**Background**

A specialist maker of children's prosthetic parts sells through dealers to fitting clinics. It needs an energy-storing prosthetic foot, left side, size 17 cm, worked only by the child's weight. Families choose after a demonstration, so the part that stores the energy must be visible from the outer side without taking anything apart. From the inner side it should look like a child's foot, with toes and nails.

**Goals**

- For a child of about 23 kg (a 270 N step), the ball gives at least 4 mm and stores at least 0.5 J.
- For a user of 60 kg (a 710 N step), the ball gives no more than 10 mm.
- The clinic can match the heel's firmness to the child in minutes, by hand.
- The foot is delivered with its mounting screw inside, its end not standing above the mounting face.

**Constraints**

- 2,000 a year. A middle-priced product: cost matters, after safety.
- User up to 60 kg; ISO 10328 level P3 at heel and forefoot: 970 N for two million cycles, 1,610 N proof.
- Length 170 mm; at most 70 mm wide at the ball; for shoes with a 6 mm heel rise.
- At most 43 mm from heel sole to mounting face.
- Aim for 170 g with the screw and without the adapter; 220 g is the limit.
- It takes the maker's existing adapters. These have an M8 thread, so the screw comes from below and is tightened to 20 Nm. It enters by 8 mm, or by 14 mm with a screw 6 mm longer. They need a level metal face 28 mm across, with four 4 mm locating holes on an 18 mm circle, at 90, 150, 270 and 330 degrees from the heel toward the inner side, and a 90 degree vee along the foot.
- Worn in a shoe, with sweat and splashes; not for swimming.

**Design reasoning**

**One foot for 23 kg and for 60 kg**

The brief asks for a soft forefoot at 270 N and one that survives 1,610 N. I put the middle of the ground's pressure 92 mm ahead of the mounting screw, and 99.5 mm ahead on tiptoe. The proof load then puts 1,610 × 99.5 = 160 Nm on the mounting face.

A single leaf, clamped at the ankle and free from there on, is the simplest spring. In steel 36 mm wide, stressed to 1,400 MPa at the proof load, it must be about 4.2 mm thick at its root. Even tapered along its length it gives only about 2.3 mm at 270 N, little more than half of what is asked.

So the leaf works in two stages. It first bends from a thin neck just ahead of its clamp. Near the top of a child's step it lands on a stop under the nose of a stiff keel, which shortens the lever from about 80 to 54 mm and relieves the neck of further load.

**What the leaf is made of**

Carbon laminate would be softer, lighter and store over twice as much. It needs lay-up and a curing tool, which our shop doesn't have. That is our limit and no fault of carbon. Among metals, stored energy goes with stress squared over stiffness: spring steel at 1,000 MPa gives 4.8 MPa, aluminium at 220 MPa only 0.7. I take steel and accept its weight.

The leaf is 131 mm long and drops 22 mm from clamp to tip. It is 2.4 mm thick in the clamp, 2.1 in the neck, 3.5 at the stop and 1.2 at the tip. At 240 N the neck sees 240 × 80.5 = 19.3 Nm, or about 740 MPa. At the stop, tiptoe proof load gives 1,610 × 61 = 98 Nm, or about 1,340 MPa in plain bending. With the contact I estimate 1,400, against a yield of 1,440.

It is laser cut, rolled, and milled to its taper from below, then hardened. Ground edges and shot-peening are for fatigue, a coating for sweat.

**The stop and the keel behind it**

Taken about the screw's axis, where the leaf itself carries little moment, the stop bears about 970 × 92 / 38.5 = 2,300 N at the cyclic load and 4,200 N at tiptoe proof. Steel on aluminium would fret at every step, so an acetal pad of 8 × 22 mm stands between them. At the cyclic load its seat sees 13 MPa and its crown an estimated 40; wear and creep there would widen the gap, and have to be tested. Its crown has a 70 mm radius, so the leaf rolls on it instead of meeting an edge. The gap is 1.2 mm at the pad's middle and sets when the second stage starts: I estimate 220 to 265 N, still to be tested.

The keel is 64 mm long, 30 wide and 11 deep at the clamp. Two pockets lighten its nose. Just before they end, tiptoe proof load gives up to 4,200 × 14.5 = 61 Nm, about 245 MPa before any notch effect. Moulded glass-filled nylon, at about 180 MPa, would break. Aluminium 7075-T6 yields at about 500 MPa, against an estimated peak of 450 behind the pockets. Milling suits it at 2,000 a year.

**Getting the ground's force to the leaf**

A dense foam foot could carry the load itself. At four times the density of a light foam, it would add about 72 g to a 24 g cover. I use the light foam only as skin and put nitrile rubber where the force passes.

Under the leaf's tip a solid rubber block meets the steel over about 430 mm², so 710 N gives 1.7 MPa. From it a thin belt runs under the first two toes, and a narrow rib runs back under the arch for a stair's edge. A foam wedge fills the gap between keel and leaf and keeps the poured foam off the stop. It bears no load.

**A heel the clinic can change**

The heel spring is a rubber plug, pushed into the sole by hand and made in three hardnesses. Its column bears on the leaf's tail. Its tread reaches the back of the heel, so rubber lands first. Four lips snap on to a metal seat, because light foam alone would not hold it. A notch in the sole lets a fingertip hook it out, which also opens the way to the screw.

With no adapter fitted, the M8 × 28 screw lies 9.5 mm lower, its end inside the boss. The plug's cup has room for that. Once the screw is tight, the same 9.5 mm lets the heel sink before 2.5 mm of rubber cushions the head.

**All metal under the screw**

Plastic or foam in the clamp would creep and loosen the screw. Boss, keel, leaf and seat are therefore clamped in series, metal on metal, with a 20 mm grip. Tiptoe proof tips the boss with 160 Nm over its 14 mm radius, so the screw must always pull more than 160 / 0.014 = 11,400 N. Plain zinc can reach a friction of 0.2, and 20 Nm then pulls only about 9.3 kN. The screw therefore has a zinc flake coating with a lubricant in it, ordered at a friction of 0.09 to 0.14; the model's parts list so far says only black zinc. At 20 Nm it pulls 12.8 to 18.6 kN, and the lower pull resists 179 Nm. The heel edge of the joint unloads well before that, so the screw sees part of each heavy step.

Flats clock the boss in the keel, and two 3 mm dowel pins keep the leaf in line. Boss and seat are turned from aluminium bar.

**Showing the works**

A clear cover would show everything, but solid clear urethane weighs about seven times as much as the foam. Instead the outer upper quarter is left open, from the third toe to the back of the collar. A slide in the mould forms this window, so nobody carves feet by hand. The inner side keeps its full shape, and two toes keep their whole tops.

**Moulds for the soft pieces, cutting for the hard ones**

Foam and rubber need moulds anyway, and 2,000 a year pays for simple ones. The wedge's thin legs would not fill, so it starts as an even moulded blank and is milled. Screw and dowel pins are bought. There are no cables.

**Building and servicing it**

Pins, boss and stop pad go into the keel. The leaf is laid on dry and the gap checked to 0.1 mm with a feeler. Then the wedge is glued in and the leaf laid on. The seat's sleeve is bonded into the boss, which holds the core together. The toe pad is glued on, and the foam is shot round the primed core. Screw and heel plug go in last. Later only these two come out; the rest is bonded or pressed in.

**Check against the brief**

- Ball at 270 N: about 5 mm and 0.65 J by estimate; to be tested.
- Ball at 710 N: about 240/50 + 470/180 = 7.4 mm; to be tested.
- Heel firmness by hand: three plugs are meant for it, but it isn't shown yet; the force to free the lips, the time for a change and the give of each hardness have to be measured.
- Screw inside at delivery: met, 1.5 mm below the face.
- P3 proof: on tiptoe the leaf has about 3 % in hand, the keel 10 % and the mounting joint 12 % at the highest friction of the screw's finish, less what settling and the wrench's error take. That loss, and the stress in the leaf's tail under the heel load, must still be worked out; to be tested at heel and forefoot. The clinic's locking compound may change that friction, so the screw's pull with the compound on the thread, and the adapter's thread under it, have to be tested.
- P3 cyclic: an estimated 920 MPa in the leaf on tiptoe, against an endurance of about 1,000; in the neck 900, and 70 more for each 0.1 mm of extra gap, so the gap needs an upper limit; in the keel 165 in tension, against 220; leaf, keel and screw are to be tested before release.
- Length 170 mm, width 63 mm of at most 70, heel rise 6 mm: met.
- Mounting height: met, 40 mm of at most 43.
- Mass: about 195 g by estimate. That is under the limit, but a thicker leaf will add to it; the 170 g aim is missed by at least 25 g; the leaf alone is 85 g. Does the buyer accept that, or is a lighter carbon leaf from an outside shop, with a clamp that suits it, worth its price?
- Adapter face and screw: both fit, with a face 28 mm across and 28 − 20 = 8 mm of thread entering, or 14 mm with the M8 × 34 supplied; the thread's strength is still to be tested, as said under proof.
- Spring in view and a natural inner side: met, though the stop pad stays hidden.
- Sweat and splashes: metal is coated, anodised or stainless; to be tested. For wet use the plug is bedded in silicone.
- Cost: not costed; to be worked out for 2,000 a year before release.

The weak spots follow from steel. The neck sees nearly its full stress at every step. A 60 kg user jogging on tiptoe, at about 1,180 N, takes the leaf to an estimated 1,060 MPa, just over its endurance. A break could throw a running child, so the leaf must be made thicker at the stop: 3.8 mm would bring it to about 1,060 × (3.5 / 3.8)² = 900 MPa. For that its taper has to be drawn anew, and the neck's stress, the ball's give and the foot's mass worked out again. The forefoot is also clearly stiffer than a laminate one, and returns less to a light child.

The model that follows still has the 3.5 mm leaf. I won't release the foot until the leaf is changed, leaf, keel and screw have passed their tests, it still weighs under 220 g and the buyer has answered on the 170 g aim.

design.py (build123d, millimetres) builds the pieces and their assembly, and ends with product, the parts list, where each made piece names the folder of its shop programs. Its other words: bodies: what moves as one, the first standing still; joins: how the copies of a body hold; joints: a tree, each at 0 in the pose drawn; after: joints that move first; order: each copy with the way it comes from, and how far; show: about six seconds of the product at work; stands: false if it is held, hung or bolted down; mounted: what a wall, door or bench holds; flexes: a piece that bends as the hinge; hosted: borne by the machine named in part_of; part_of: the larger machine; limbs: a latch, tab or flap that bends as part of its piece; carries: the load of its use; yearly: how many are made in a year; spec: the ratings, loads, sizes and flows of such a product; tools: tool points with their payload.

FILE: design.py
"""Children's energy-storing prosthetic foot, 17 cm, left, with a two-stage toe spring and the demonstration window in its outer side.

Every piece but the bolt and the dowel pins is drawn where it lies in the foot: the bolt's axis is x = y = 0, the heel is at +x, the outer side at -y,
and z = 0 is the sole under the ball when the boss is level, as it is in a shoe.
"""

import functools
import math
from bisect import bisect

from build123d import *


# Heights of the stack
HEEL_HEIGHT = 6
BUILD_HEIGHT = 40
BOSS_TOP = HEEL_HEIGHT + BUILD_HEIGHT
BOSS_T, KEEL_T, SPRING_T, SEAT_T = 3.5, 11, 2.4, 5  # the bolt clamps these four in series, all metal
KEEL_TOP = BOSS_TOP - BOSS_T
SPRING_TOP = KEEL_TOP - KEEL_T
SEAT_TOP = SPRING_TOP - SPRING_T
SEAT_BOTTOM = SEAT_TOP - SEAT_T
SEAT_FACE = BOSS_TOP - 20  # under the bolt's head: the two bolts enter the adapter by 8 and 14
RIM_TOP = BOSS_TOP + 20

# Boss: the face for the maker's M8 pyramid adapter, receiver and growth plates
BOSS_D = 28
BOLT_BORE = 8.4  # ISO 273 fine clearance for M8
PIN_HOLE_D, PIN_HOLE_DEPTH, PIN_CIRCLE = 4, 2.5, 18
PIN_ANGLES = (90, 150, 270, 330)
PIN_HOLES = [(PIN_CIRCLE / 2 * math.cos(math.radians(a)), PIN_CIRCLE / 2 * math.sin(math.radians(a))) for a in PIN_ANGLES]
GROOVE_DEPTH = 1.3  # a 90 degree vee along the foot, which the adapter is lined up by
HUB_D, HUB_FLATS, HUB_LENGTH = 16, 13, 4.5  # its flats clock the boss in the keel
HUB_BORE, HUB_BORE_DEPTH = 10, HUB_LENGTH + 0.5
HUB_END = KEEL_TOP - HUB_LENGTH
LEAD_IN = 0.5
EDGE_BREAK = 0.3

# Bolt seat: a washer for the bolt's head, with a sleeve that is bonded into the hub and holds the core together for foaming
SEAT_D, SEAT_WELL = 16, 13.5
CATCH_D, CATCH_W, CATCH_Z = 14.6, 1.6, SEAT_BOTTOM + 2.2  # a groove round the washer, which the heel insert snaps into
SLEEVE_D, SLEEVE_LENGTH = HUB_BORE - 0.15, SPRING_T + KEEL_T
SLEEVE_HOLE = 10.6  # in the spring

# Keel
KEEL_W, NOSE_W, NOSE_R = 30, 29, 3
NOSE_X, NOSE_TOP = -45, 35
DROOP_X, SHOULDER_X = -12.5, -14  # where the nose begins to droop, and to narrow
PAD_REAR, PAD_W, PAD_COVE_R = 11.5, 22, 20  # the flat that bears on the spring runs on under the waist, and a cove joins it to the arch
WAIST_X, WAIST_GAP = -11.5, 1  # where its sides come nearest to the spring
WAIST_Z = SPRING_TOP + WAIST_GAP
ARCH_R, LAND_R = 110, 16  # over its whole width the underside is an arch that ends in a round land, level at the nose
LAND_SLOPE = math.degrees(math.asin((WAIST_X - NOSE_X) / (ARCH_R + LAND_R)))
TAIL_X, TAIL_T, TAIL_RISE = 19, 4, 14  # behind the waist the sides rise by so many degrees
POCKET_FRONT, POCKET_REAR, POCKET_W, POCKET_RIB = -43, -22.5, 9, 4.2
POCKET_FLOOR, FLOOR_R = 33.3, 1  # the floor is level, and leaves a web over the stop pad
CORNER_R = 2  # in the pockets and the socket, for the cutter
SOCKET_D, SOCKET_FLATS, SOCKET_DEPTH = HUB_D + 1.5, HUB_FLATS + 0.05, HUB_LENGTH + 0.5  # the boss turns 0.3 degrees at most
PIN_D, PIN_LENGTH, PIN_PROUD = 3, 6, 1.5  # ISO 2338
PIN_SEAT_D, PIN_SEAT_DEPTH = PIN_D - 0.02, 5.2  # reamed, a press fit
PIN_X, PIN_Y, PIN_PLAY = 8.5, 7.5, 0.1  # the spring turns 0.4 degrees at most
PINS = [(PIN_X, PIN_Y), (PIN_X, -PIN_Y)]

# Stop pad: the hard stop under the nose. The spring bends freely through a child's step, and then rolls on the pad's crown
STOP_X, STOP_L, STOP_W = -38.5, 8, 22
STOP_SEAT, STOP_GRIP = 31, 0.08  # it is pressed into a pocket in the keel, up to this height
STOP_GAP, STOP_SLOPE, STOP_R = 1.2, 15, 70  # the crown: its height over the spring and its slope, both at its middle, and its radius

# Wedge: soft foam that fills the gap between nose and spring, is glued to both, and keeps the poured foam away from the stop pad. It bears no load.
WEDGE_INSET = 0.2  # from the keel's edge
WEDGE_BLOCK_REAR, WEDGE_REAR, WEDGE_FORK_R = -30, -7, 3  # behind the block round the stop pad it is a fork, which straddles the keel's pad

# Leaf spring
SPRING_TIP, SPRING_REAR, SPRING_BEND = -104, 27, -8
SPRING_W, SPRING_TIP_R = 36, 14
SPRING_R, SPRING_TOE_R, SPRING_SLOPE = 70, 122, 19  # radii of its upper face; the tip ends 22 under the clamp
# The underside makes it a taper leaf: a neck of 2.1 just clear of the clamp, which is the soft first stage,
# 3.5 under the stop pad, where the moment peaks, 1.2 at the tip and 1 at the tail
NECK_R, NECK_RISE, NECK_SLOPE = 20, 8.7, 7
ROOT_R, ROOT_SLOPE = 60, 24
BELLY_R, BELLY_SLOPE, UNDER_TOE_R, TIP_SLOPE = 95, 17.7, 129, -2
SPRING_TAPER_X, SPRING_TAPER_R, SPRING_TAIL_W, SPRING_TAIL_R, SPRING_TAIL_T = -1, 20, 18, 6, 1

BALL_X = -92  # the middle of the ground's pressure before toe-off
BLOCK = [(-2, -107, -84, 31), (11, -100.5, -85, 28)]  # z, front, rear, width
BLOCK_FRONT_R, BLOCK_REAR_R = 11, 4
BELT = [(-113, -8), (-113, 22), (-103, 22), (-94, 12), (-94, -8)]
BELT_TOP, BELT_R = 0.8, 3  # about 1.3 over the sole
BELT_SHORT, BELT_FINGER, BELT_SHARE = 6, 24, 0.7  # how far a finger of it ends behind its toe's tip, its length, and its share of the toe's half width
RIB_W, RIB_REAR, RIB_DRAFT = 5.5, -29, 1

# Bolt
BOLT_D, BOLT_LENGTH, BOLT_HEAD_D, BOLT_HEAD_H, BOLT_KEY, BOLT_PITCH = 8, 28, 13, 8, 6, 1.25  # ISO 4762
BOLT_BACKED_OFF = 9.5  # no adapter is fitted, so the bolt's end lies inside the boss
BOLT_KEY_DEPTH = 4.4
BOLT_HEAD_Z = SEAT_FACE - BOLT_BACKED_OFF

# Heel insert: the heel's spring, a hollow rubber column from the sole up to the leaf's tail. Its tread runs out through the back of the heel,
# so that it lands before the foam. Ahead of the column a cup covers the bolt, and snaps on to the bolt seat
INSERT_W, INSERT_REAR, INSERT_TOP_REAR, INSERT_REAR_R, INSERT_DRAFT = 19.5, 30.5, 25.5, 7, 1
INSERT_GRIP, INSERT_STEP_X = 0.1, 9
TREAD_W, TREAD_T, TREAD_REAR = 21.5, 2, 40  # the skin trims its rear
TREAD_TOP = HEEL_HEIGHT + TREAD_T
WELL_D, HOLLOW_X, HOLLOW_D, HOLLOW_FLOOR = SEAT_D + 0.8, 17, 11, 9  # room for the bolt's head, and a hollow that evens the walls
WELL_FLATS, LIP_H = CATCH_D + 0.2, CATCH_W - 0.1  # at the mouth the well's four flats are lips, 0.6 deep in the seat's groove
NOTCH_D, NOTCH_DEPTH, NOTCH_R = 14, 8, 3  # in the sole ahead of the insert, where a fingertip hooks the tread

# The skin is the blend of an instep, an ankle, five toes and a sole.
# x, outer side, inner side, y of the crest, height of the widest line, top, fullness
INSTEP = [
    (-114, -6, 24, 15, 6, 12, 2.6),
    (-106, -16, 28, 14, 6.5, 18, 2.6),
    (-98, -25, 30, 14, 7, 22.2, 2.6),
    (-88, -30.5, 31.5, 14, 7, 26, 2.5),
    (-76, -31.5, 31.5, 13, 8, 30.5, 2.4),
    (-64, -30.2, 30, 12, 10, 37, 2.2),
    (-50, -27.6, 27.2, 11, 14, 46.3, 2.1),
    (-36, -25, 24, 8, 18, 55, 2.1),
    (-20, -23, 21.6, 4, 20, 57, 2.1),
    (0, -19, 18, 0, 20, 48, 2.2),
    (16, -12, 12, 0, 20, 36, 2.2),
]
# z, front, back, half width
ANKLE = [
    (0, -24, 33, 21.5),
    (7, -26, 34.8, 22.8),
    (15, -28, 35.8, 23.4),
    (24, -30, 35.6, 23.4),
    (34, -32, 33.2, 22.4),
    (44, -34.5, 29.6, 21.2),
    (50, -36, 28.9, 21.2),
    (58, -35.3, 29.2, 21.8),
    (67, -32.4, 29.5, 22.6),
]
ANKLE_X, ANKLE_FULLNESS = 2, 2.35
# x, height of the sole
SOLE = [(-136, -0.6), (-120, -0.6), (-104, -0.3), (-92, 0), (-80, 0.1), (-68, 0.6), (-50, 2.6), (-32, 5.2), (-16, 6.2), (-4, 6), (8, 6), (20, 6), (36, 6)]
ARCH_X, ARCH_LENGTH, ARCH_HEIGHT, ARCH_Y = -38, 72, 5, 24  # the inner arch
# x of the tip, y at the tip, y at the root, half width, top at the nail, top at the root
TOES = [
    (-134.2, 18.4, 19, 9.6, 13, 19.2),
    (-129, 4, 4.8, 6.5, 12.4, 19.6),
    (-121.8, -6.8, -6.4, 6.3, 11, 17),
    (-111.2, -17.4, -15, 6.8, 10.5, 15),
    (-99.5, -24.8, -23.5, 6.4, 10.3, 13),
]
TOE_LENGTH, TOE_FULLNESS, TOE_RAKE = 32, 2.6, 0.15
# share of a toe's length, share of the rise from its nail to its root
TOE_RISE = [(-0.1, -0.55), (0.25, 0), (0.5, 0.48), (0.75, 0.84), (1, 1), (1.5, 0.9)]
ANKLE_BLEND, TOE_BLEND, CREASE_BLEND, SOLE_BLEND = 9, 2.5, 2, 4.5
# The skin is lofted through rings, from the sole to the rim, whose points lie on ribs that fan out from the bolt's axis.
# rib, angle from straight ahead (inward is +), splay of its outer end, reach and height of its knee inside the foot
RIBS = [
    (0, -180, 0, 16, 16),
    (8, -120, 0, 12, 16),
    (15, -70, -5, 14, 16),
    (22, -42, -20, 24, 14),
    (29, -28, -30, 48, 10),
    (36, -20, -30, 75, 7),
    (45, -15.3, -26, 89, 6),
    (68, -7.5, -22, 104, 6),
    (92, 0.6, -20, 116, 6),
    (114, 6.3, -14, 122, 6),
    (126, 10.5, 12, 121, 6),
    (134, 16, 30, 92, 8),
    (140, 23, 30, 60, 12),
    (147, 36, 20, 28, 19),
    (154, 65, 5, 14, 19),
    (161, 115, 0, 12, 16),
    (169, 180, 0, 16, 16),
]
# ring, share of the knee's reach, share of the way up to the rim, slope toward the skin at the toes and at the heel
RINGS = [(0, 0.05, 0, -90, -90), (5, 0.45, 0, -90, -90), (10, 0.82, 0, -90, -75), (14, 0.97, 0, -68, -52), (18, 1, 0, -28, -34), (22, 1, 0, 10, -16), (26, 0.985, 0.01, 48, -2), (31, 0.9, 0.06, 72, 3), (37, 0.7, 0.2, 68, 4), (43, 0.43, 0.41, 46, 3), (49, 0.18, 0.68, 21, 2), (55, 0, 1, 0, 0)]
KNEE_RING, SEAM_RIBS = 14, (0, 22, 40, 88, 130, 147, 169)
# toe, the nail's middle behind the tip, how far it leans forward and outward, length, width; the window takes the middle toe's nail
NAILS = [
    (0, 9.2, 22, 10, 8.5, 10.5),
    (1, 7.8, 33, 17, 7, 7.2),
    (3, 7.5, 55, 42, 4.5, 5.5),
    (4, 7, 55, 62, 4.5, 4.8),
]
NAIL_DEPTH, NAIL_BED_Z = 0.6, 5

# The collar's recess: z, front, back, half width
RECESS = [(33, -45.5, 23.5, 16.5), (41, -37.5, 22.8, 16.5), (46, -31.5, 22, 16.2), (52, -27.8, 21.4, 16), (59, -26.5, 21.6, 16.4), (67, -26.5, 22.4, 17.2)]
# Over the keel's nose it runs on as a slit, where the mould's slide shuts the pockets off: front, inner side, height
SLIT_FRONT, SLIT_Y, SLIT_H = NOSE_X + 0.5, 12.5, 1.5
NUB_D, NUB_Z, NUB_TIPS = 5.5, 60, (-24, 18)  # catches at the front and the back of the collar

# The window: an upright wall, a cove at its foot, and a floor that follows the spring and falls outward
COVE_R = 2
FLOOR_Y = (-15, -18, -21, -26, -35)
# x, y of the wall, height at the cove, heights at FLOOR_Y
FLOOR = [
    (-128, -5, 8.2, 7.5, 7.5, 7.5, 7.5, 7.5),
    (-114, -4, 8.4, 7.9, 7.8, 7.7, 7.6, 7.4),
    (-100, -2.8, 8.7, 8.8, 8.8, 8.5, 7.7, 7.6),
    (-86, -2.5, 9.9, 9.9, 9.8, 9.4, 8.1, 7.5),
    (-72, -2.7, 12.5, 12.4, 12.3, 11.9, 9.9, 8.7),
    (-58, -2.7, 16.4, 16.3, 16.3, 16, 13.6, 11.8),
    (-44, -2.3, 21.2, 21.1, 21.1, 20.6, 17.2, 14),
    (-30, -2, 26.4, 25.9, 25.8, 25, 19.8, 14.5),
    (-16, -2, 30.6, 30, 29.5, 27.8, 22.3, 16),
    (-2, -2, 33.5, 31.9, 31.2, 29.2, 25, 19),
    (12, -2, 40.5, 37.4, 36, 34.4, 31.5, 26),
    (26, -2, 45.8, 39.8, 38.5, 37.1, 35, 31),
    (40, -2, 46, 40, 39.4, 38.6, 37, 34),
]
# Beside the keel the spring is left bare, since a feather of foam would not fill
# A shallow crease in the floor runs round the spring's tip: x, y and the height of its bottom
CREASE = [(-109, -6, 8.4), (-108, -12, 7.6), (-103, -18.5, 7.6), (-94, -22, 7.8), (-85, -22.5, 8.6), (-77, -22, 11)]
CREASE_R = 1.2
# The cleft between the second and the third toe notches the wall's top edge: the centres of its round ends
CLEFT, CLEFT_R = [(-113, -5.8, 15.5), (-104.7, -4.9, 20)], 4.6


def along(rows, s):
    """The row at s, on a smooth curve through the rows."""
    s = min(max(s, rows[0][0]), rows[-1][0])
    k = min(bisect(rows, (s, math.inf)) - 1, len(rows) - 2)
    p, a, b, q = rows[max(k - 1, 0)], rows[k], rows[k + 1], rows[min(k + 2, len(rows) - 1)]
    step = b[0] - a[0]
    t = (s - a[0]) / step
    w, wa, wb = t * t * (3 - 2 * t), t * (1 - t) ** 2 * step / (b[0] - p[0]), t * t * (t - 1) * step / (q[0] - a[0])
    return [a[i] + (b[i] - a[i]) * w + (b[i] - p[i]) * wa + (q[i] - a[i]) * wb for i in range(1, len(a))]


def blend(a, b, width):
    """Two bodies as one, with a fillet between them; each is given as the distance outside it."""
    return min(a, b) - (max(width - abs(a - b), 0) / width) ** 3 * width / 6


def oval(fullness, *axes):
    """Distance outside an oval; each axis is (offset from the middle, half size). Fullness 2 is an ellipse."""
    size = sum(abs(offset / half) ** fullness for offset, half in axes) ** (1 / fullness) or 1e-9
    return (size - 1) / (math.hypot(*(abs(offset / half / size) ** (fullness - 1) / half for offset, half in axes)) or 1)


def instep(x, y, z):
    outer, inner, crest, mid, top, fullness = along(INSTEP, x)
    past_end = max(INSTEP[0][0] - x, x - INSTEP[-1][0], 0)
    return oval(fullness, (y - crest, inner - crest if y > crest else crest - outer), (z - mid, top - mid if z > mid else 2 * mid + 2), (past_end, 4))


def ankle(x, y, z):
    front, back, half = along(ANKLE, z)
    return oval(ANKLE_FULLNESS, (x - ANKLE_X, back - ANKLE_X if x > ANKLE_X else ANKLE_X - front), (y, half))


def toe(x, y, z, tip, y_tip, y_root, half, nail_top, root_top):
    t = min((x - tip) / TOE_LENGTH, 1.5)
    top = nail_top + (root_top - nail_top) * along(TOE_RISE, t)[0]
    mid, nose = 0.3 * top + 3.8, 1.15 * half
    return oval(TOE_FULLNESS, (y - y_tip - (y_root - y_tip) * t, half), (z - mid, top - mid if z > mid else mid + 3.5), (min(x - tip - nose + TOE_RAKE * (z - mid - 1.5), 0), nose), (max(x - tip - 0.8 * TOE_LENGTH, 0), 0.7 * TOE_LENGTH))


def outside_skin(x, y, z):
    toes = functools.reduce(lambda a, b: blend(a, b, CREASE_BLEND), (toe(x, y, z, *row) for row in TOES))
    upper = blend(blend(instep(x, y, z), ankle(x, y, z), ANKLE_BLEND), toes, TOE_BLEND)
    arch = ARCH_HEIGHT * max(1 - (2 * (x - ARCH_X) / ARCH_LENGTH) ** 2, 0) ** 2 * max(y / ARCH_Y, 0) ** 2
    return -blend(-upper, z - along(SOLE, x)[0] - arch, SOLE_BLEND)


def on_skin(start, way):
    """Where a line from a point inside the foot comes out."""
    at = lambda t: [s + t * w for s, w in zip(start, way)]
    near = far = 0
    gap = before = outside_skin(*start)
    while gap < 0:
        near, before, far = far, gap, far + max(-gap, 0.4)
        gap = outside_skin(*at(far))
    while abs(gap) > 0.001:
        near, before, far = far, gap, far - gap * (far - near) / (gap - before)
        gap = outside_skin(*at(far))
    return Vector(at(far))


def skin_point(rib, ring):
    angle, splay, reach, knee = along(RIBS, rib)
    share, rise, toe_slope, heel_slope = along(RINGS, ring)
    heelward = max(1 - reach / 60, 0) ** 2
    rise += heelward * (max((ring - KNEE_RING) / (RINGS[-1][0] - KNEE_RING), 0) ** 1.5 - rise)
    slope = math.radians(toe_slope + heelward * (heel_slope - toe_slope))
    z = knee + (RIM_TOP - knee) * rise + (2 * HEEL_HEIGHT - knee) * (1 - share) * (ring < KNEE_RING + 4)
    out, way = math.radians(angle), math.radians(angle + splay * share * math.cos(slope))
    return on_skin((-reach * share * math.cos(out), reach * share * math.sin(out), z), (-math.cos(way) * math.cos(slope), math.sin(way) * math.cos(slope), math.sin(slope)))


def skin_rings():
    return [[skin_point(rib, ring) for rib in range(RIBS[-1][0])] for ring in range(RINGS[-1][0] + 1)]


def ring_wire(points):
    """A smooth closed curve through the points, with an edge from each seam to the next."""
    edges = []
    for first, last in zip(SEAM_RIBS, SEAM_RIBS[1:]):
        at, count = lambda k: points[k % len(points)], last - first
        ways = [(at(k + 1) - at(k - 1)) * count / 2 for k in (first, last)]
        edges.append(Edge.make_spline([at(first + k) for k in range(count + 1)], ways, parameters=[k / count for k in range(count + 1)], scale=False))
    return Wire(edges)


@functools.cache
def skin():
    """The whole foot as one solid, flat on top."""
    rings = skin_rings()
    rings[0] = [Vector(p.X, p.Y, HEEL_HEIGHT) for p in rings[0]]
    return Solid.make_loft([ring_wire(ring) for ring in rings])


def run_of(radius, start, end=0):
    """How far an arc runs along the foot while its slope goes from start to end."""
    return radius * (math.sin(math.radians(start)) - math.sin(math.radians(end)))


SPRING_STRAIGHT = (SPRING_BEND - SPRING_TIP - run_of(SPRING_R + SPRING_TOE_R, SPRING_SLOPE)) / math.cos(math.radians(SPRING_SLOPE))
UNDER_ARCS = run_of(NECK_R, NECK_SLOPE, -NECK_RISE) + run_of(ROOT_R, ROOT_SLOPE, NECK_SLOPE) + run_of(BELLY_R, ROOT_SLOPE, BELLY_SLOPE) + run_of(UNDER_TOE_R, BELLY_SLOPE, TIP_SLOPE)
UNDER_STRAIGHT = (SPRING_BEND - SPRING_TIP - UNDER_ARCS) / math.cos(math.radians(BELLY_SLOPE))


def spring_top():
    """The spring's upper face from the side: the clamped flat, an arc down, a straight, and an arc that levels the tip."""
    with BuildLine() as line:
        flat = Line((SPRING_REAR, SPRING_TOP), (SPRING_BEND, SPRING_TOP))
        root = JernArc(flat @ 1, flat % 1, SPRING_R, SPRING_SLOPE)
        straight = PolarLine(root @ 1, SPRING_STRAIGHT, 180 + SPRING_SLOPE)
        JernArc(straight @ 1, straight % 1, SPRING_TOE_R, -SPRING_SLOPE)
    return line.wire()


def spring_underside():
    """Its lower face: the tail's taper, the flat, the neck, an arc that thickens the leaf toward the stop pad, the belly, and a run that thins it to the tip."""
    with BuildLine() as line:
        tail = Line((SPRING_REAR, SPRING_TOP - SPRING_TAIL_T), (SEAT_D / 2, SEAT_TOP))
        flat = Line(tail @ 1, (SPRING_BEND, SEAT_TOP))
        neck = JernArc(flat @ 1, (flat % 1).rotate(Axis.Z, -NECK_RISE), NECK_R, NECK_RISE + NECK_SLOPE)
        root = JernArc(neck @ 1, neck % 1, ROOT_R, ROOT_SLOPE - NECK_SLOPE)
        belly = JernArc(root @ 1, root % 1, BELLY_R, BELLY_SLOPE - ROOT_SLOPE)
        straight = PolarLine(belly @ 1, UNDER_STRAIGHT, 180 + BELLY_SLOPE)
        JernArc(straight @ 1, straight % 1, UNDER_TOE_R, TIP_SLOPE - BELLY_SLOPE)
    return line.wire()


def below(line, lift=0):
    """All that lies under a line, seen from the side, raised by lift and run on level past both ends."""
    start, end = line @ 0, line @ 1
    run_on = Vector(math.copysign(RIM_TOP, end.X - start.X), 0)
    with BuildPart() as room:
        with BuildSketch(Plane.XZ.shift_origin((0, 0, lift))):
            with BuildLine():
                add(line)
                Polyline(end, end + run_on, ((end + run_on).X, -RIM_TOP), ((start - run_on).X, -RIM_TOP), start - run_on, start)
            make_face()
        extrude(amount=RIM_TOP, both=True)
    return room.part


def height_of(line, x):
    return line.intersect(Axis((x, 0, 0), (0, 1, 0))).vertex().Y


def spring_plan(tip=SPRING_TIP, width=SPRING_W):
    with BuildSketch() as plan:
        with BuildLine():
            half, tail = width / 2, SPRING_TAIL_W / 2
            Polyline((tip, half), (tip, -half), (SPRING_TAPER_X, -half), (SPRING_REAR, -tail), (SPRING_REAR, tail), (SPRING_TAPER_X, half), close=True)
        make_face()
        for x, radius in ((tip, SPRING_TIP_R), (SPRING_REAR, SPRING_TAIL_R), (SPRING_TAPER_X, SPRING_TAPER_R)):
            fillet([v for v in plan.vertices() if abs(v.X - x) < 0.01 and abs(v.Y) > tail - 0.01], radius)
    return plan.sketch


@functools.cache
def spring_blank():
    top, underside, plan = spring_top(), spring_underside(), spring_plan()
    with BuildPart() as spring:
        with BuildSketch(Plane.XZ):
            with BuildLine():
                add([top, underside])
                for end in (0, 1):
                    Line(top @ end, underside @ end)
            make_face()
        extrude(amount=SPRING_W, both=True)
        extrude(plan, RIM_TOP, dir=(0, 0, 1), mode=Mode.INTERSECT)
    return spring.part


def make_leaf_spring():
    blank = spring_blank()
    with BuildPart() as spring:
        add(blank)
        with Locations((0, 0, SPRING_TOP)):
            Hole(SLEEVE_HOLE / 2)
            with Locations(*PINS):
                Hole((PIN_D + PIN_PLAY) / 2)
    return spring.part


def keel_plan(inset=0):
    with BuildSketch() as plan:
        with BuildLine():
            half, tail = KEEL_W / 2 - inset, TAIL_X - KEEL_W / 2
            Polyline((tail, half), (SHOULDER_X, half), (NOSE_X + inset, NOSE_W / 2 - inset), (NOSE_X + inset, inset - NOSE_W / 2), (SHOULDER_X, -half), (tail, -half))
            CenterArc((tail, 0), half, -90, 180)
        make_face()
        fillet(plan.vertices().group_by(Axis.X)[0], NOSE_R - inset)
    return plan.sketch


def keel_underside():
    """From the side: the rise of the sides behind the waist, the arch, and the land, to past the nose."""
    with BuildLine() as line:
        rise = Line((PAD_REAR, WAIST_Z + (PAD_REAR - WAIST_X) * math.tan(math.radians(TAIL_RISE))), (WAIST_X, WAIST_Z))
        arch = JernArc(rise @ 1, (-1, 0), ARCH_R, LAND_SLOPE)
        land = JernArc(arch @ 1, arch % 1, LAND_R, -LAND_SLOPE)
        Line(land @ 1, land @ 1 + land % 1)
    return line.wire()


def keel_top(lift=0):
    """The line of the keel's top, from past its tail to past its nose, raised by lift."""
    with BuildLine() as line:
        level = Line((SPRING_REAR, KEEL_TOP + lift), (DROOP_X, KEEL_TOP + lift))
        TangentArc(level @ 1, (NOSE_X - 1, NOSE_TOP + lift), tangent=(-1, 0))
    return line.wire()


def pad_cove():
    """From the side: the arc that leaves the arch and ends level with the pad."""
    slope = math.acos(1 - WAIST_GAP / (ARCH_R - PAD_COVE_R))
    with BuildLine() as line:
        JernArc((WAIST_X - ARCH_R * math.sin(slope), WAIST_Z - ARCH_R * (1 - math.cos(slope))), (math.cos(slope), math.sin(slope)), PAD_COVE_R, -math.degrees(slope))
    return line.edge()


@functools.cache
def keel_blank():
    """The keel without its pockets and holes."""
    plan, top, underside, cove = keel_plan(), keel_top(), keel_underside(), pad_cove()
    with BuildPart() as keel:
        with BuildSketch(Plane.XZ):
            with BuildLine():
                add([top, underside])
                Line(top @ 1, underside @ 1)
                Polyline(underside @ 0, (PAD_REAR, KEEL_TOP - TAIL_T), (SPRING_REAR, KEEL_TOP - TAIL_T), top @ 0)
            make_face()
        extrude(amount=KEEL_W, both=True)
        extrude(plan, RIM_TOP, dir=(0, 0, 1), mode=Mode.INTERSECT)
        with BuildSketch(Plane.XZ):  # the pad
            with BuildLine():
                add(cove)
                Polyline(cove @ 1, (PAD_REAR, SPRING_TOP), (PAD_REAR, KEEL_TOP - 1), (WAIST_X, KEEL_TOP - 1), cove @ 0)
            make_face()
        extrude(amount=PAD_W / 2, both=True)
    return keel.part


def socket_plan():
    with BuildSketch() as plan:
        Circle(SOCKET_D / 2)
        Rectangle(2 * SOCKET_D, SOCKET_FLATS, mode=Mode.INTERSECT)
        fillet([v for v in plan.vertices() if abs(v.Y) > 1], CORNER_R)
    return plan.sketch


def stop_plan(grip=0):
    """The outline of the stop pad's pocket, at its seat, and larger by grip."""
    with BuildSketch(Plane.XY.offset(STOP_SEAT)) as plan, Locations((STOP_X, 0)):
        RectangleRounded(STOP_L + grip, STOP_W + grip, CORNER_R + grip / 2)
    return plan.sketch


def stop_crown():
    """From the side: the arc that the spring rolls on, from ahead of the stop pad to behind it."""
    middle = Vector(STOP_X, height_of(spring_top(), STOP_X) + STOP_GAP)
    reach = math.degrees((STOP_L / 2 + 1) / STOP_R)
    with BuildLine() as line:
        CenterArc(middle + Vector(0, STOP_R).rotate(Axis.Z, STOP_SLOPE), STOP_R, 270 + STOP_SLOPE - reach, 2 * reach)
    return line.edge()


def make_stop_pad():
    plan, under_crown = stop_plan(STOP_GRIP), below(stop_crown())
    with BuildPart() as pad:
        extrude(plan, -KEEL_T)
        add(under_crown, mode=Mode.SUBTRACT)
        chamfer(pad.faces().sort_by(Axis.Z)[-1].edges(), EDGE_BREAK)
    return pad.part


def make_keel():
    blank, socket, stop = keel_blank(), Pos(Z=KEEL_TOP) * socket_plan(), stop_plan()
    with BuildPart() as keel:
        add(blank)
        with BuildPart(mode=Mode.SUBTRACT) as pockets:
            with BuildSketch(Plane.XY.offset(POCKET_FLOOR)):
                with GridLocations(0, POCKET_W + POCKET_RIB, 1, 2), Locations((POCKET_REAR, 0)):
                    RectangleRounded(POCKET_REAR - POCKET_FRONT, POCKET_W, CORNER_R, align=(Align.MAX, Align.CENTER))
            extrude(amount=2 * KEEL_T)
            fillet([edge for edge in pockets.edges() if edge.bounding_box().max.Z < KEEL_TOP], FLOOR_R)
        extrude(stop, -KEEL_T, mode=Mode.SUBTRACT)
        extrude(socket, SOCKET_DEPTH, dir=(0, 0, -1), mode=Mode.SUBTRACT)
        chamfer(keel.faces().filter_by(Plane.XY).sort_by(Axis.Z)[-1].inner_wires()[0].edges(), EDGE_BREAK)
        with Locations((0, 0, KEEL_TOP)):
            Hole(HUB_BORE / 2)
        with Locations(*[Plane((x, y, SPRING_TOP), z_dir=(0, 0, -1)) for x, y in PINS]):
            CounterSinkHole(PIN_SEAT_D / 2, PIN_SEAT_D / 2 + EDGE_BREAK, PIN_SEAT_DEPTH, 90)
    return keel.part


@functools.cache
def wedge_blank():
    """The room between nose and spring, which the wedge shuts off from the foam."""
    plan, under_keel, under_spring = keel_plan(WEDGE_INSET), below(keel_underside()), below(spring_top())
    with BuildPart() as wedge:
        extrude(plan, KEEL_TOP, dir=(0, 0, 1))
        split(bisect_by=Plane.YZ.offset(WEDGE_REAR), keep=Keep.BOTTOM)
        add(under_keel, mode=Mode.INTERSECT)
        add(under_spring, mode=Mode.SUBTRACT)
    return wedge.part


def wedge_fork():
    with BuildSketch() as fork, Locations((WEDGE_BLOCK_REAR, 0)):
        RectangleRounded(-WEDGE_BLOCK_REAR, PAD_W, WEDGE_FORK_R, align=(Align.MIN, Align.CENTER))
    return fork.sketch


def make_wedge():
    blank, stop, fork = wedge_blank(), stop_plan(STOP_GRIP), wedge_fork()
    with BuildPart() as wedge:
        add(blank)
        extrude(stop, -KEEL_T, mode=Mode.SUBTRACT)
        extrude(fork, KEEL_TOP, mode=Mode.SUBTRACT)
    return wedge.part


def make_dowel_pin():
    with BuildPart() as pin:
        Cylinder(PIN_D / 2, PIN_LENGTH, align=(Align.CENTER, Align.CENTER, Align.MIN))
        chamfer(pin.edges().filter_by(GeomType.CIRCLE), EDGE_BREAK)
    return pin.part


def make_boss():
    with BuildPart() as boss:
        with BuildSketch(Plane.XZ):
            Polygon(
                (BOLT_BORE / 2, BOSS_TOP), (BOLT_BORE / 2, HUB_END + HUB_BORE_DEPTH), (HUB_BORE / 2, HUB_END + HUB_BORE_DEPTH),
                (HUB_BORE / 2, HUB_END + EDGE_BREAK), (HUB_BORE / 2 + EDGE_BREAK, HUB_END),
                (HUB_D / 2 - LEAD_IN, HUB_END), (HUB_D / 2, HUB_END + LEAD_IN), (HUB_D / 2, KEEL_TOP),
                (BOSS_D / 2, KEEL_TOP), (BOSS_D / 2, BOSS_TOP - EDGE_BREAK), (BOSS_D / 2 - EDGE_BREAK, BOSS_TOP), align=None)
        revolve(axis=Axis.Z)
        with GridLocations(0, HUB_FLATS + HUB_D, 1, 2), Locations((0, 0, KEEL_TOP)):
            Box(HUB_D, HUB_D, HUB_LENGTH, align=(Align.CENTER, Align.CENTER, Align.MAX), mode=Mode.SUBTRACT)
        with Locations(*[(x, y, BOSS_TOP) for x, y in PIN_HOLES]):
            Hole(PIN_HOLE_D / 2, PIN_HOLE_DEPTH)
        with BuildSketch(Plane.YZ):
            with Locations((0, BOSS_TOP)):
                RegularPolygon(GROOVE_DEPTH, 4)
        extrude(amount=BOSS_D, both=True, mode=Mode.SUBTRACT)
    return boss.part


def make_bolt_seat():
    tip = SEAT_TOP + SLEEVE_LENGTH
    with BuildPart() as seat:
        with BuildSketch(Plane.XZ):
            Polygon(
                (BOLT_BORE / 2, tip), (BOLT_BORE / 2, SEAT_FACE + LEAD_IN), (BOLT_BORE / 2 + LEAD_IN, SEAT_FACE), (SEAT_WELL / 2, SEAT_FACE), (SEAT_WELL / 2, SEAT_BOTTOM),
                (SEAT_D / 2 - LEAD_IN, SEAT_BOTTOM), (SEAT_D / 2, SEAT_BOTTOM + LEAD_IN),
                (SEAT_D / 2, CATCH_Z), (CATCH_D / 2, CATCH_Z), (CATCH_D / 2, CATCH_Z + CATCH_W), (SEAT_D / 2, CATCH_Z + CATCH_W), (SEAT_D / 2, SEAT_TOP),
                (SLEEVE_D / 2, SEAT_TOP), (SLEEVE_D / 2, tip - EDGE_BREAK), (SLEEVE_D / 2 - EDGE_BREAK, tip), align=None)
        revolve(axis=Axis.Z)
    return seat.part


def make_foot_bolt():
    with BuildPart() as bolt:
        Cylinder(BOLT_HEAD_D / 2, BOLT_HEAD_H, align=(Align.CENTER, Align.CENTER, Align.MIN))
        chamfer(bolt.edges().sort_by(Axis.Z)[-1], 0.7)
        Cylinder(BOLT_D / 2, BOLT_LENGTH, align=(Align.CENTER, Align.CENTER, Align.MAX))
        chamfer(bolt.edges().sort_by(Axis.Z)[0], 0.6)
        with BuildSketch(Plane.XY.offset(BOLT_HEAD_H)):
            RegularPolygon(BOLT_KEY / 2, 6, major_radius=False)
        extrude(amount=-BOLT_KEY_DEPTH, mode=Mode.SUBTRACT)
    return bolt.part


def heel_plug(proud):
    """The outline of the sole's recess, standing proud of it by so much: the tread, left long below and behind, and a tapered plug that runs up into the spring."""
    with BuildPart() as plug:
        for z, rear in ((TREAD_TOP, INSERT_REAR), (SPRING_TOP - SPRING_TAIL_T / 2, INSERT_TOP_REAR)):
            half = INSERT_W / 2 + proud - (z - TREAD_TOP) * math.tan(math.radians(INSERT_DRAFT))
            with BuildSketch(Plane.XY.offset(z)):
                with BuildLine():
                    FilletPolyline((0, -half), (rear + proud, -half), (rear + proud, half), (0, half), radius=INSERT_REAR_R + proud)
                    CenterArc((0, 0), half, 90, 180)
                make_face()
        loft(ruled=True)
        with BuildSketch(Plane.XY.offset(TREAD_TOP)):
            SlotCenterPoint((TREAD_REAR / 2, 0), (0, 0), TREAD_W)
        extrude(amount=-TREAD_TOP)
    return plug.part


def make_heel_insert():
    plug, spring, foot = heel_plug(INSERT_GRIP), spring_blank(), skin()
    floor, top = BOLT_HEAD_Z - BOLT_HEAD_H, CATCH_Z + LIP_H
    with BuildPart() as insert:
        add(plug)
        add(foot, mode=Mode.INTERSECT)
        add(spring, mode=Mode.SUBTRACT)
        with Locations((INSERT_STEP_X, 0, top)):
            Box(INSERT_REAR, INSERT_REAR, SEAT_T, align=(Align.MAX, Align.CENTER, Align.MIN), mode=Mode.SUBTRACT)
        with BuildSketch(Plane.XY.offset(floor)):
            Circle(WELL_D / 2)
            Rectangle(WELL_FLATS, WELL_FLATS, mode=Mode.INTERSECT)
        extrude(amount=top - floor, mode=Mode.SUBTRACT)
        with Locations((0, 0, CATCH_Z)):  # room for the seat's rim under the lips
            Cylinder(WELL_D / 2, CATCH_Z - SEAT_BOTTOM + EDGE_BREAK, align=(Align.CENTER, Align.CENTER, Align.MAX), mode=Mode.SUBTRACT)
        with Locations((0, 0, top)):  # their lead-in
            Cone(WELL_FLATS / 2 - EDGE_BREAK, SEAT_D / 2, LEAD_IN + EDGE_BREAK, align=(Align.CENTER, Align.CENTER, Align.MAX), mode=Mode.SUBTRACT)
        with BuildSketch(Plane.XY.offset(HOLLOW_FLOOR)), Locations((HOLLOW_X, 0)):
            Circle(HOLLOW_D / 2)
        extrude(amount=SPRING_TOP - HOLLOW_FLOOR, taper=-INSERT_DRAFT / 2, mode=Mode.SUBTRACT)
    return insert.part


@functools.cache
def toe_pad_blank():
    """The toe pad, left long below the sole and with its block and rib running up into the spring."""
    bottom, under_spring = BLOCK[0][0], below(spring_underside(), SPRING_TAIL_T / 2)
    with BuildPart() as pad:
        with BuildSketch(Plane.XY.offset(BELT_TOP)) as belt:
            Polygon(*BELT[::-1], align=None)
            fillet(belt.vertices(), BELT_R)
            for tip, y, _, half, *_ in TOES[:2]:
                with Locations((tip + BELT_SHORT + BELT_FINGER / 2, y)):
                    SlotOverall(BELT_FINGER, BELT_SHARE * half)
        extrude(amount=bottom - BELT_TOP)
        with BuildPart():
            for z, front, rear, width in BLOCK:
                with BuildSketch(Plane.XY.offset(z)) as block:
                    with Locations((rear, 0)):
                        Rectangle(rear - front, width, align=(Align.MAX, Align.CENTER))
                    fillet(block.vertices().group_by(Axis.X)[0], BLOCK_FRONT_R)
                    fillet(block.vertices().group_by(Axis.X)[-1], BLOCK_REAR_R)
            loft(ruled=True)
            with BuildSketch(Plane.XY.offset(bottom)):
                SlotCenterPoint(((BALL_X + RIB_REAR - RIB_W / 2) / 2, 0), (BALL_X, 0), RIB_W)
            extrude(amount=SPRING_TOP, taper=RIB_DRAFT)
            add(under_spring, mode=Mode.INTERSECT)
    return pad.part


def make_toe_pad():
    blank, spring, foot = toe_pad_blank(), spring_blank(), skin()
    with BuildPart() as pad:
        add(blank)
        add(spring, mode=Mode.SUBTRACT)
        add(foot, mode=Mode.INTERSECT)
    return pad.part


def nail_hollows():
    """For each nail a shallow hollow, whose floor follows the skin."""
    hollows = []
    for number, back, forward, outward, length, width in NAILS:
        tip, y = TOES[number][:2]
        up = Vector(0, 0, 1).rotate(Axis.X, outward).rotate(Axis.Y, -forward)
        inside = Vector(tip + back, y, NAIL_BED_Z)
        plane = Plane(on_skin(inside, up), x_dir=Vector(0, 1, 0).cross(up), z_dir=up)
        reach = [k * 0.19 for k in range(-3, 4)]
        spots = [[on_skin(inside, (plane.from_local_coords((u * length, v * width, -2.5 * (u * u + v * v) * width / 4)) - inside).normalized()) - up * NAIL_DEPTH * (0.3 + 2.5 * (u * u + v * v)) for u in reach] for v in reach]
        with BuildPart() as hollow:
            with BuildSketch(plane):
                RectangleRounded(length, width, 0.42 * min(length, width))
            extrude(amount=width / 2, both=True)
            extrude(Face.make_surface_from_array_of_points(spots, min_deg=3), width, dir=up, mode=Mode.INTERSECT)
        hollows.append(hollow.part)
    return hollows


@functools.cache
def collar_recess():
    """The room for the adapter, with the keel's top bare in its floor."""
    floor, roof = below(keel_top()), below(keel_top(SLIT_H))
    with BuildPart() as recess:
        for z, front, back, half in RECESS:
            with BuildSketch(Plane.XY.offset(z)):
                with BuildLine():
                    turns = [k * math.pi / 8 for k in range(16)]
                    full = lambda v: math.copysign(abs(v) ** (2 / ANKLE_FULLNESS), round(v, 9))
                    Spline([((front + back) / 2 + (back - front) / 2 * full(round(math.sin(t), 9)), -half * full(round(math.cos(t), 9))) for t in turns], periodic=True)
                make_face()
        loft()
        with BuildPart():
            add(roof)
            with Locations((SLIT_FRONT, 0, 0)):
                Box(DROOP_X - SLIT_FRONT, 2 * SLIT_Y, RIM_TOP, align=(Align.MIN, Align.CENTER, Align.MIN), mode=Mode.INTERSECT)
        add(floor, mode=Mode.SUBTRACT)
        for tip in NUB_TIPS:
            with BuildSketch(Plane.XZ):
                with Locations((tip + math.copysign(NUB_D, tip), NUB_Z)):
                    SlotOverall(2 * NUB_D, NUB_D)
                    Rectangle(2 * NUB_D, NUB_D, align=(Align.CENTER, Align.MAX), mode=Mode.SUBTRACT)
            revolve(axis=Axis((0, 0, NUB_Z), (1, 0, 0)), mode=Mode.SUBTRACT)
    return recess.part


@functools.cache
def window():
    """What the demonstration window takes out of the foam. What lies under the keel stays."""
    wedge, under = keel_plan(WEDGE_INSET), below(keel_top(-TAIL_T / 2))
    with BuildPart() as cutter:
        for x, wall, cove, *heights in FLOOR:
            with BuildSketch(Plane.YZ.offset(x)):
                with BuildLine():
                    foot = TangentArc((wall, cove + COVE_R), (wall - COVE_R, cove), tangent=(0, -1))
                    points = [(wall - COVE_R, cove), *zip(FLOOR_Y, heights)]
                    floor = Edge.make_spline(points, parameters=[-y for y, _ in points])
                    add(floor)
                    Polyline(floor @ 1, (FLOOR_Y[-1], RIM_TOP + 5), (wall, RIM_TOP + 5), foot @ 0)
                make_face()
        loft()
        with BuildPart(mode=Mode.SUBTRACT):
            extrude(wedge, KEEL_TOP, dir=(0, 0, 1))
            add(under, mode=Mode.INTERSECT)
    return cutter.part


def crease():
    with BuildPart() as cutter:
        with BuildLine():
            path = Spline([(x, y, z + CREASE_R) for x, y, z in CREASE])
        with BuildSketch(Plane(path @ 0, z_dir=path % 0)):
            Circle(CREASE_R)
        sweep()
    return cutter.part


def cleft():
    front, rear = map(Vector, CLEFT)
    plane = Plane((front + rear) / 2, x_dir=rear - front, z_dir=(rear - front).cross(Vector(0, 0, 1)))
    with BuildPart() as cutter:
        with BuildSketch(plane):
            SlotCenterToCenter((rear - front).length, 2 * CLEFT_R)
            split(bisect_by=Plane.XZ, keep=Keep.BOTTOM)
        revolve(axis=Axis(front, rear - front))
    return cutter.part


@functools.cache
def sole_recess():
    """The heel insert's seat, with its finger notch. It reaches the spring, and is the way to the bolt."""
    plug = heel_plug(0)
    with BuildPart() as recess:
        add(plug)
        with BuildPart() as notch:
            with Locations((-TREAD_W / 2, 0, 0)):
                Cylinder(NOTCH_D / 2, HEEL_HEIGHT + NOTCH_DEPTH, align=(Align.CENTER, Align.CENTER, Align.MIN))
            fillet(notch.edges().sort_by(Axis.Z)[-1], NOTCH_R)
    return recess.part


@functools.cache
def foam_outside():
    """The foot as the mould shapes it, before the core's room is taken out."""
    whole, cutters = skin(), [window(), crease(), cleft(), *nail_hollows(), collar_recess(), sole_recess()]
    with BuildPart() as foam:
        add(whole)
        for cutter in cutters:
            add(cutter, mode=Mode.SUBTRACT)
    return foam.part


def make_foam_body():
    """The urethane fills all round spring, keel, wedge and toe pad. Boss, seat and pockets lie under the mould's steel."""
    outside, core = foam_outside(), [spring_blank(), keel_blank(), wedge_blank(), toe_pad_blank()]
    with BuildPart() as foam:
        add(outside)
        for piece in core:
            add(piece, mode=Mode.SUBTRACT)
    return foam.part


LEAN, SINK = 3.1, 4.23
REST = Pos(Z=-SINK) * Rot(Y=LEAN)


def at(x, y, z):
    return tuple((REST * Pos(x, y, z)).position)

UP = tuple(Vector(0, 0, 1).rotate(Axis.Y, LEAN))
DOWN = tuple(-v for v in UP)

# The foot is passive: it has no hinge pin, motor, board or cable, and the child's weight works it.
# The spring has two stages. Up to about 240 N, a child's step, it bends freely from its neck, at 50 N/mm at the ball; a step of 270 N stores
# 0.65 J, or 0.7 with the toe pad. Then it rolls on the stop pad, which takes all further load past the neck, and the rest of it gives at 180 N/mm.
# Carbon would be softer still and store over twice as much, which steel cannot at this rating
#                                  ball    wedge      spring, MPa of 1440           keel, MPa of 500
#   force                          moves   squeezed   at the ball   on tiptoe       at the ball   on tiptoe
#   270 N, a child's step           5 mm     31 %         790          780              20           20
#   710 N, walking at 60 kg       7.5 mm     34 %         760          760             145          165
#   970 N, ISO 10328 P3 cyclic      9 mm     35 %         850          920             220          250
#   1180 N, jogging                10 mm     36 %         970         1060             285          315
#   1610 N, ISO 10328 P3 proof   12.5 mm     39 %        1250         1400             410          450
# On tiptoe the force stands at x = -99.5. Up to the cyclic load the neck sees 900 MPa if the clamp is taken as rigid, and 70 more for each 0.1 of gap.
# Where the bolt seat bears on the spring it sees 470 at most. The keel's peak is compression, behind its pockets; its tension at the cyclic load is 165.
# Shot-peened, with its edges ground, the leaf endures about 1000 MPa from zero, and the keel 220 in tension.
# At the cyclic load the stop pad bears 2200 N: 13 MPa on its seat and 40 on its crown. Its pocket is deeper in front than the gap, so it cannot drop out.
# At 710 N the toe pad's block bears 1.4 MPa, which squeezes it by 15 %; a stair's edge squeezes the rib by 25 %.
# The heel insert gives 2.7 mm at 270 N and 6.3 at 710; from 9.5 its floor cushions the bolt's head, which never reaches the ground.
# The foam beside block, rib and insert only follows them, by 30 % at most.
USER_KG, WALKING_NEWTONS, PROOF_NEWTONS = 60, 710, 1610
BALL_Z = height_of(spring_underside(), BALL_X)
BOLT_TORQUE = 20  # about 12.5 kN; the clinic locks the thread with compound
BOLT_TURNS = 360 * BOLT_BACKED_OFF / BOLT_PITCH
# The spring bends from its clamp on, with the foam and the toe pad that are bonded to it. Its tip rises and tilts as if it turned about one line
# just ahead of the keel's nose: 6 degrees in a child's step, 10 in walking and 16 in running at 60 kg, and 18 degrees or 18 mm at the proof load
FLEX_X, FLEX_RANGE, WALKING_FLEX, RUNNING_FLEX = NOSE_X - 2, [-4, 18], 10, 16
FLEX_AT = [FLEX_X, 0, height_of(spring_top(), FLEX_X)]
FLEXING = {"forefoot bending": "Leaf spring-1", "forefoot cover": "Foam body-1", "forefoot pad": "Toe pad-1"}
FOREFOOT = [[-140, -40, -5], [FLEX_X, 40, RIM_TOP]]
# Heel strike squeezes the insert's column, by 7 mm at its rear edge, while the cup in front stays on the bolt seat
HEEL_AT, HEEL_RANGE = (1 - INSERT_W / 2, 0, TREAD_TOP), [0, 10]

if __name__ == "__main__":
    assembly = Compound(children=[
        REST * make_foam_body(),  # Foam body-1
        REST * make_keel(),  # Keel-1
        REST * make_stop_pad(),  # Stop pad-1
        REST * make_wedge(),  # Wedge-1
        REST * make_leaf_spring(),  # Leaf spring-1
        *[REST * Pos(x, y, SPRING_TOP - PIN_PROUD) * make_dowel_pin() for x, y in PINS],  # Dowel pin
        REST * make_boss(),  # Boss-1
        REST * make_bolt_seat(),  # Bolt seat-1
        REST * make_toe_pad(),  # Toe pad-1
        REST * make_heel_insert(),  # Heel insert-1
        REST * Pos(Z=BOLT_HEAD_Z) * Rot(X=180) * make_foot_bolt(),  # Foot bolt-1
    ])

product = {
    "name": "Children's energy-storing prosthetic foot, 17 cm, left",
    "yearly": 2000,
    "stands": False,  # in use it is bolted to the leg; alone it lies on its sole
    "mounted": ["Boss-1"],
    "part_of": "prosthetic leg",
    "pieces": {
        # heel insert and toe pad take the ground's force to the spring, and clamp and stop pad take it on to the keel
        "Foam body": {"folder": "foam_body", "material": "foam", "finish": "#e3b583 plastic"},
        "Keel": {"folder": "keel", "material": "aluminium 7075-T6", "finish": "black anodised"},
        "Leaf spring": {"folder": "leaf_spring", "material": "spring steel", "finish": "#72796c paint"},
        "Stop pad": {"folder": "stop_pad", "material": "acetal (POM)", "finish": "white plastic"},
        "Wedge": {"folder": "wedge", "material": "foam", "finish": "#e3b583 plastic"},
        "Dowel pin": {"bought": f"ISO2338 {PIN_D}x{PIN_LENGTH}", "finish": "stainless steel"},
        "Boss": {"folder": "boss", "material": "aluminium 7075-T6", "finish": "black anodised"},
        "Bolt seat": {"folder": "bolt_seat", "material": "aluminium 7075-T6", "finish": "black anodised"},
        "Toe pad": {"folder": "toe_pad", "material": "rubber NBR", "finish": "#d8a878 rubber"},  # 70 Shore A
        # The medium one, 70 Shore A, of three; it is pulled out to reach the bolt, and bedded in silicone for wet use
        "Heel insert": {"folder": "heel_insert", "material": "rubber NBR", "finish": "#d8a878 rubber"},
        # The shorter of the two that come with the foot; the other is M8 x 34
        "Foot bolt": {"bought": "ISO4762 M8x28", "finish": "black zinc steel"},
    },
    "bodies": {"foot": [], "bolt": ["Foot bolt-1"], "heel": ["Heel insert-1"]},
    "joins": [
        ["Dowel pin-1", "Keel-1", "press"], ["Dowel pin-2", "Keel-1", "press"], ["Bolt seat-1", "Boss-1", "glue"], ["Toe pad-1", "Leaf spring-1", "glue"],
        ["Stop pad-1", "Keel-1", "press"], ["Wedge-1", "Keel-1", "glue"], ["Wedge-1", "Leaf spring-1", "glue"], ["Heel insert-1", "Bolt seat-1", "snap"],
        ["Foam body-1", "Keel-1", "overmould"], ["Foam body-1", "Leaf spring-1", "overmould"], ["Foam body-1", "Toe pad-1", "overmould"],
    ],
    "limbs": [{"name": name, "of": copy, "box": FOREFOOT, "at": FLEX_AT, "axis": [0, 1, 0], "range": FLEX_RANGE} for name, copy in FLEXING.items()],
    "joints": [
        # The bolt's thread is in the leg's adapter, which is sold apart.
        {"name": "mounting bolt", "type": "screw", "on": "foot", "moves": "bolt", "at": at(0, 0, SEAT_FACE), "axis": UP, "pitch": BOLT_PITCH, "range": [0, BOLT_TURNS], "hosted": True},
        {"name": "heel compression and lift", "type": "hinge", "on": "foot", "moves": "heel", "at": at(*HEEL_AT), "axis": [0, -1, 0], "range": HEEL_RANGE,
         "flexes": "Heel insert-1", "after": {"mounting bolt": BOLT_TURNS}},
    ],
    "order": [
        {"put": ["Keel-1"]},
        {"put": ["Dowel pin-1", "Dowel pin-2"], "from": DOWN, "travel": 15},
        {"put": ["Boss-1"], "from": UP, "travel": 20},
        {"put": ["Stop pad-1"], "from": DOWN, "travel": 15},  # its thick edge forward; with the spring laid on dry, a feeler checks the gap to 0.1
        {"put": ["Wedge-1"], "from": DOWN, "travel": 15},  # its window over the stop pad, its fork over the keel's pad
        {"put": ["Leaf spring-1"], "from": DOWN, "travel": 20},
        {"put": ["Bolt seat-1"], "from": DOWN, "travel": 20},  # the stack is held shut until the glue has set
        {"put": ["Toe pad-1"], "from": DOWN, "travel": 30},
        # The foam is not slid on but moulded round the core
        {"put": ["Foam body-1"], "from": DOWN, "travel": 70},
        {"put": ["Foot bolt-1"], "from": DOWN, "travel": 45},
        {"put": ["Heel insert-1"], "from": DOWN, "travel": 30},
    ],
    "show": [
        {"move": {"mounting bolt": BOLT_TURNS}, "seconds": 1},  # drawn up, as into the adapter
        *[
            step
            for flex in (WALKING_FLEX, RUNNING_FLEX)  # a walking step, then a running one
            for step in (
                {"move": {"heel compression and lift": HEEL_RANGE[1]}, "seconds": 0.5},  # heel strike
                {"move": {"heel compression and lift": 0, **dict.fromkeys(FLEXING, flex)}, "seconds": 1.2},  # rolling over loads the spring
                {"move": dict.fromkeys(FLEXING, 0), "seconds": 0.5},  # toe-off
            )
        ],
        {"move": {"mounting bolt": 0}, "seconds": 0.8},
    ],
    "tools": [{"on": "Boss-1", "at": at(0, 0, BOSS_TOP), "payload_kg": USER_KG}],
    "carries": [{"on": ["Boss-1"], "newtons": WALKING_NEWTONS}],
    "spec": {
        "size": [170, None, None],
        "grams": 170,
        "mates": [["Foot bolt-1", "M8"]],
        "loads": [
            {"joint": "mounting bolt", "newton_metres": BOLT_TORQUE},
            {"on": "Leaf spring-1", "newtons": PROOF_NEWTONS, "way": UP, "at": at(BALL_X, 0, BALL_Z)},
            {"on": "Heel insert-1", "newtons": PROOF_NEWTONS, "way": UP, "at": at(HOLLOW_X, 0, HEEL_HEIGHT)},
        ],
    },
}
